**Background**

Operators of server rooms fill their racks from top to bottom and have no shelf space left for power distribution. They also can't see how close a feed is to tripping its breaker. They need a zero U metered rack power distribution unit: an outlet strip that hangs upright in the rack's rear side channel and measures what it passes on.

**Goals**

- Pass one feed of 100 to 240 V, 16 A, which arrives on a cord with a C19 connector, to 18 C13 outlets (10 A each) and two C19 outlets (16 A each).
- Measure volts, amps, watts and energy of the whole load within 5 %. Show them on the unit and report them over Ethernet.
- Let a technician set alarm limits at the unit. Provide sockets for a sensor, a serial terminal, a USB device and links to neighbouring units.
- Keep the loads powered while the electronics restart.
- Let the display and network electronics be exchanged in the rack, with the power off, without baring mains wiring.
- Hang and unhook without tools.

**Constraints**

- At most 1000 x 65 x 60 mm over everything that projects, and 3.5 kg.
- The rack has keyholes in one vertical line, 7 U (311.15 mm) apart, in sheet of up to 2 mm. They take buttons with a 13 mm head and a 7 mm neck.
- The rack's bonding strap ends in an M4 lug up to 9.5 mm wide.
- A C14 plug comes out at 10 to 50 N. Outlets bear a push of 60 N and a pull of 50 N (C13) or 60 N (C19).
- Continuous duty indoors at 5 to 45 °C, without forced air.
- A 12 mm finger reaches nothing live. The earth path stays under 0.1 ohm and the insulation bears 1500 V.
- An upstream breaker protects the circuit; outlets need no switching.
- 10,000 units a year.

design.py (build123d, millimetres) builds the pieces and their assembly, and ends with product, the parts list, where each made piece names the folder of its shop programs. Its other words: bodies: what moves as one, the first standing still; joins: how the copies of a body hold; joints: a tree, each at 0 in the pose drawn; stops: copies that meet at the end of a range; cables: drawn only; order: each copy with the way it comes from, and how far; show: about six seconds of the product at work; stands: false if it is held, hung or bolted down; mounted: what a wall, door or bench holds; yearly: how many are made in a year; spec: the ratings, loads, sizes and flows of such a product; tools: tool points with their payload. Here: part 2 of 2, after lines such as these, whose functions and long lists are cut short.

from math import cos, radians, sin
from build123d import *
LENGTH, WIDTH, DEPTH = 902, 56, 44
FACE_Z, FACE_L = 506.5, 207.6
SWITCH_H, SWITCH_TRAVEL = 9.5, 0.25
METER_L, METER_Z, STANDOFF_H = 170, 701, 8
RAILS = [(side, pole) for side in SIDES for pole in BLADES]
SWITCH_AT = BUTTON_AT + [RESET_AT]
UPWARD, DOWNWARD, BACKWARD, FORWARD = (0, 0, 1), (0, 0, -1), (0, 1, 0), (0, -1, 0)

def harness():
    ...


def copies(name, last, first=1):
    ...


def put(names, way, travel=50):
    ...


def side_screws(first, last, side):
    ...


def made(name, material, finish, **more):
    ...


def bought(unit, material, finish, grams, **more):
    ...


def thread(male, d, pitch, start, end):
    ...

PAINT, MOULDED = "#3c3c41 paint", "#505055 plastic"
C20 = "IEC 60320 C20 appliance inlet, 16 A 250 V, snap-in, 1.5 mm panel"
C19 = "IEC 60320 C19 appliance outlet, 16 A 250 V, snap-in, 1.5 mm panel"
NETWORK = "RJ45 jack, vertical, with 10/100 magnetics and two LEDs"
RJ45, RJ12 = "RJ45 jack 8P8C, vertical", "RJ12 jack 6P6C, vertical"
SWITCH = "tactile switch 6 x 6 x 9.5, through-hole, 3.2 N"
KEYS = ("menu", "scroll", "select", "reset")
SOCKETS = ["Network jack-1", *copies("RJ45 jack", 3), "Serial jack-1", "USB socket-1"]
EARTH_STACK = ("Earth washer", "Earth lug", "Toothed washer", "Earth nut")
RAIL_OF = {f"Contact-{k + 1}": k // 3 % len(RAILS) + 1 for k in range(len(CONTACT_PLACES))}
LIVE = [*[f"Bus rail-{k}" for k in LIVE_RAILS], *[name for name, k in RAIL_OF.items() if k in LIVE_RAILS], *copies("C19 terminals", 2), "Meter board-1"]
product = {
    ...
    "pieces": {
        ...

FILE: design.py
        **made("LCD frame", "PC-ABS V0", "black plastic"),
        **made("LCD pad", "foam", "black foam"),
        **made("Window", "PC", "clear"),
        **made("Button", "PC-ABS V0", "#d8d8dc plastic"),
        **made("Light pipe", "PC", "clear"),
        **made("Meter board", "FR4", "green"),
        **made("Controller board", "FR4", "green"),

        "Inlet": bought(C20, "PA6 V0", MOULDED, 14),
        "Inlet pins": bought(C20, "brass", "nickel", 7),
        "C19 outlet": bought(C19, "PA6 V0", MOULDED, 22),
        "C19 terminals": bought(C19, "brass", "tin", 1.5),
        "Current transformer": bought("current transformer 20 A, 1000:1, 9 mm eye, for boards", "PBT V0", "black plastic", 16),
        "Header": bought("box header 2 x 3, 2.54 mm", "PBT V0", "black plastic", 1),
        "Ribbon plug": bought("IDC ribbon socket 2 x 3, 2.54 mm", "PBT V0", "grey plastic", 1),
        "LCD": bought("graphic LCD 128 x 128 with LED backlight, SPI, 3.3 V 0.1 W", "glass", "#9fdcf2 plastic", 18),
        "Switch": bought(SWITCH, "PA6", "black plastic", 0.3),
        "Switch plunger": bought(SWITCH, "acetal (POM)", "black plastic", 0.1),
        "Network jack": bought(NETWORK, "PBT V0", MOULDED, 5),
        "Network contacts": bought(NETWORK, "phosphor bronze", "gold", 0.1),
        "Network lamps": bought(NETWORK, "PC", "#e8f0dc plastic", 0.1),
        "RJ45 jack": bought(RJ45, "PBT V0", MOULDED, 3),
        "RJ45 contacts": bought(RJ45, "phosphor bronze", "gold", 0.1),
        "Serial jack": bought(RJ12, "PBT V0", MOULDED, 3),
        "Serial contacts": bought(RJ12, "phosphor bronze", "gold", 0.07),
        "USB socket": bought("USB 2.0 type A socket, vertical, shrouded", "PBT V0", MOULDED, 4),
        "Case screw": bought("undercut countersunk screw M3 x 5, head 5, black zinc plated", "steel", "black zinc steel", 0.3, threads=thread(True, 3, 0.5, -0.9, -5)),
        "Screw washer": bought("countersunk serrated lock washer DIN 6798 V 3.2, black zinc plated", "spring steel", "black zinc steel", 0.03),
        "Weld post": bought("tapped weld stud M3, 5 x 12, type IT", "mild steel S235", "copper plated steel", 1.2, threads=thread(False, 3, 0.5, 0, 7)),  # its hole is blind
        "Standoff": bought("tapped weld stud M3, 5 x 8, type IT", "mild steel S235", "copper plated steel", 0.8, threads=thread(False, 3, 0.5, STANDOFF_H, 2)),
        "Earth stud": bought("weld stud M4 x 12, ISO 13918 PT, steel 4.8, copper plated", "mild steel S235", "copper plated steel", 1, threads=thread(True, 4, 0.7, 2, 12)),
        "Earth lug": bought("crimp ring terminal M4, 12 AWG", "copper", "tin", 1.5),
        "Toothed washer": bought("toothed lock washer DIN 6797 A 4.3", "spring steel", "zinc steel", 0.1),
        "Cable clip": bought("nylon cable clamp (P-clip) for a bundle of 8, hole 3.2", "PA6", "black plastic", 0.5),
        "Earth washer": {"bought": "ISO7089 M4"},
        "Earth nut": {"bought": "ISO4032 M4"},
        "Peg screw": {"bought": "ISO10642 M4x8"},
        "Board screw": {"bought": "ISO7045 M3x6"},
        "Bank screw": {"bought": "TAPPING 2.9x13"},
    },
    "bodies": {"case": ["Cover-1"], **{key: [f"Switch plunger-{k}"] + [f"Button-{k}"] * (key != "reset") for k, key in enumerate(KEYS, 1)}},
    "joins": [
        *[[name, "Cover-1", "snap"] for name in ["Inlet-1", *copies("C19 outlet", 2)]],
        *[[name, f"Bus rail-{k}", "solder"] for name, k in RAIL_OF.items()],
        *[[name, "Cover-1", "weld"] for name in copies("Earth stud", 2) + copies("Standoff", 5)],
        ["Earth stud-3", "Channel-1", "weld"],
        ["Liner-1", "Channel-1", "glue"],
        *[[name, "LCD frame-1", "glue"] for name in copies("LCD pad", 2)],
        *[[name, "Faceplate-1", "weld"] for name in copies("Weld post", 6)],
        *[[name, "Meter board-1", "solder"] for name in ("Current transformer-1", "Header-1")],
        *[[name, "Controller board-1", "solder"] for name in ["Header-2", "LCD-1", *copies("Switch", 4), *SOCKETS]],
        *[[f"Ribbon plug-{k}", f"Header-{k}", "press"] for k in (1, 2)],  # plugged in and held by their contacts
        *[[f"Button-{k}", f"Switch plunger-{k}", "press"] for k in (1, 2, 3)],
    ],
    # Each switch's dome returns its plunger and cap.
    "joints": [{"name": key, "type": "slide", "on": "case", "moves": key, "at": [x, 0, FACE_Z + y], "axis": list(BACKWARD), "range": [0, SWITCH_TRAVEL]}
               for key, (x, y) in zip(KEYS, SWITCH_AT)],
    "stops": [{"joint": key, "at": SWITCH_TRAVEL, "between": [f"Switch plunger-{k}", f"Switch-{k}"]} for k, key in enumerate(KEYS, 1)],
    "cables": list(harness()),
    "order": [
        {"put": ["Cover-1"]},
        put(copies("Earth stud", 2) + copies("Standoff", 5), BACKWARD),
        put(["Inlet-1", "Inlet pins-1"], FORWARD),
        *[put([f"C19 outlet-{k}", f"C19 terminals-{k}"], FORWARD) for k in (1, 2)],
        *[step for k in (1, 2, 3) for step in (
            put([f"Outlet bank-{k}"], FORWARD),
            put(copies("Contact", 18 * k, 18 * k - 17), BACKWARD),
            put([f"Bank back-{k}"], BACKWARD),
            put(copies("Bank screw", 4 * k, 4 * k - 3), BACKWARD))],
        put(copies("Bus rail", len(RAILS)), BACKWARD),
        *[put(copies(name, 2), BACKWARD) for name in EARTH_STACK],
        {"group": "meter", "steps": [
            {"put": ["Meter board-1"]},
            put(["Current transformer-1", "Header-1"], BACKWARD),
            put(["Ribbon plug-1"], BACKWARD)]},
        put(["@meter"], BACKWARD),
        put(["Cable clip-1"], BACKWARD),
        put(copies("Board screw", 5), BACKWARD),
        put(["Shield-1"], BACKWARD),
        {"group": "rear", "steps": [
            {"put": ["Channel-1"]},
            put(["Earth stud-3"], FORWARD),
            put(copies("Peg", 2), BACKWARD),
            put(copies("Peg screw", 2), BACKWARD),
            put(["Liner-1"], FORWARD),
            *[put([f"{name}-3"], FORWARD) for name in EARTH_STACK]]},
        put(["@rear"], BACKWARD),
        *side_screws(1, 3, 1),
        *side_screws(4, 6, -1),
        {"group": "controller", "steps": [
            {"put": ["Controller board-1"]},
            *[put([f"Switch-{k}", f"Switch plunger-{k}"], FORWARD) for k in (1, 2, 3, 4)],
            put(["Network jack-1", "Network contacts-1", "Network lamps-1"], FORWARD),
            *[put([f"RJ45 jack-{k}", f"RJ45 contacts-{k}"], FORWARD) for k in (1, 2, 3)],
            put(["Serial jack-1", "Serial contacts-1"], FORWARD),
            put(["USB socket-1", "LCD frame-1"], FORWARD),
            put(["Header-2"], BACKWARD),
            put(copies("LCD pad", 2), FORWARD),
            put(["LCD-1"], FORWARD),
            put(["Window-1", "Light pipe-1", *copies("Button", 3)], FORWARD)]},
        {"group": "module", "steps": [
            {"put": ["Faceplate-1"]},
            put(copies("Weld post", 6), BACKWARD),
            put(["@controller"], BACKWARD),
            put(copies("Board screw", 11, 6), BACKWARD),
            put(["Ribbon plug-2"], BACKWARD)]},
        put(["@module"], FORWARD),
        *[put(copies(name, 8, 7), FORWARD) for name in ("Screw washer", "Case screw")],
    ],
    "show": [{"light": True, "seconds": 1.5}, *[{"move": {key: to}, "seconds": 0.7} for key in KEYS[:3] for to in (SWITCH_TRAVEL, 0)]],
    "stands": False,
    "mounted": copies("Peg", 2),
    "spec": {
        "size": [WIDTH, None, LENGTH], "volts": 230, "ip": 20,
        "grams": 2900,
        "watts": 3680,  # passed on to the outlets; the unit itself loses under 10
        "mates": [["Inlet-1", "C20"], ["Outlet bank-1", "C13"], ["C19 outlet-1", "C19"], ["Network jack-1", "RJ45 jack"], ["RJ45 jack-1", "RJ45 jack"]],
        "swap": {"pull": list(FORWARD), "grip": "Channel-1", "tools": False},  # it is first lifted in the rack's keyholes
        "amps": {"Bus rail-1": 16, "Contact-1": 10},
        "live": dict.fromkeys(LIVE, 230),
        "loads": [{"on": "Outlet bank-1", "newtons": 50, "way": list(FORWARD)}, {"on": "Outlet bank-2", "newtons": 60, "way": list(BACKWARD)},
                  {"on": "C19 outlet-1", "newtons": 60, "way": list(FORWARD)}],
    },
}
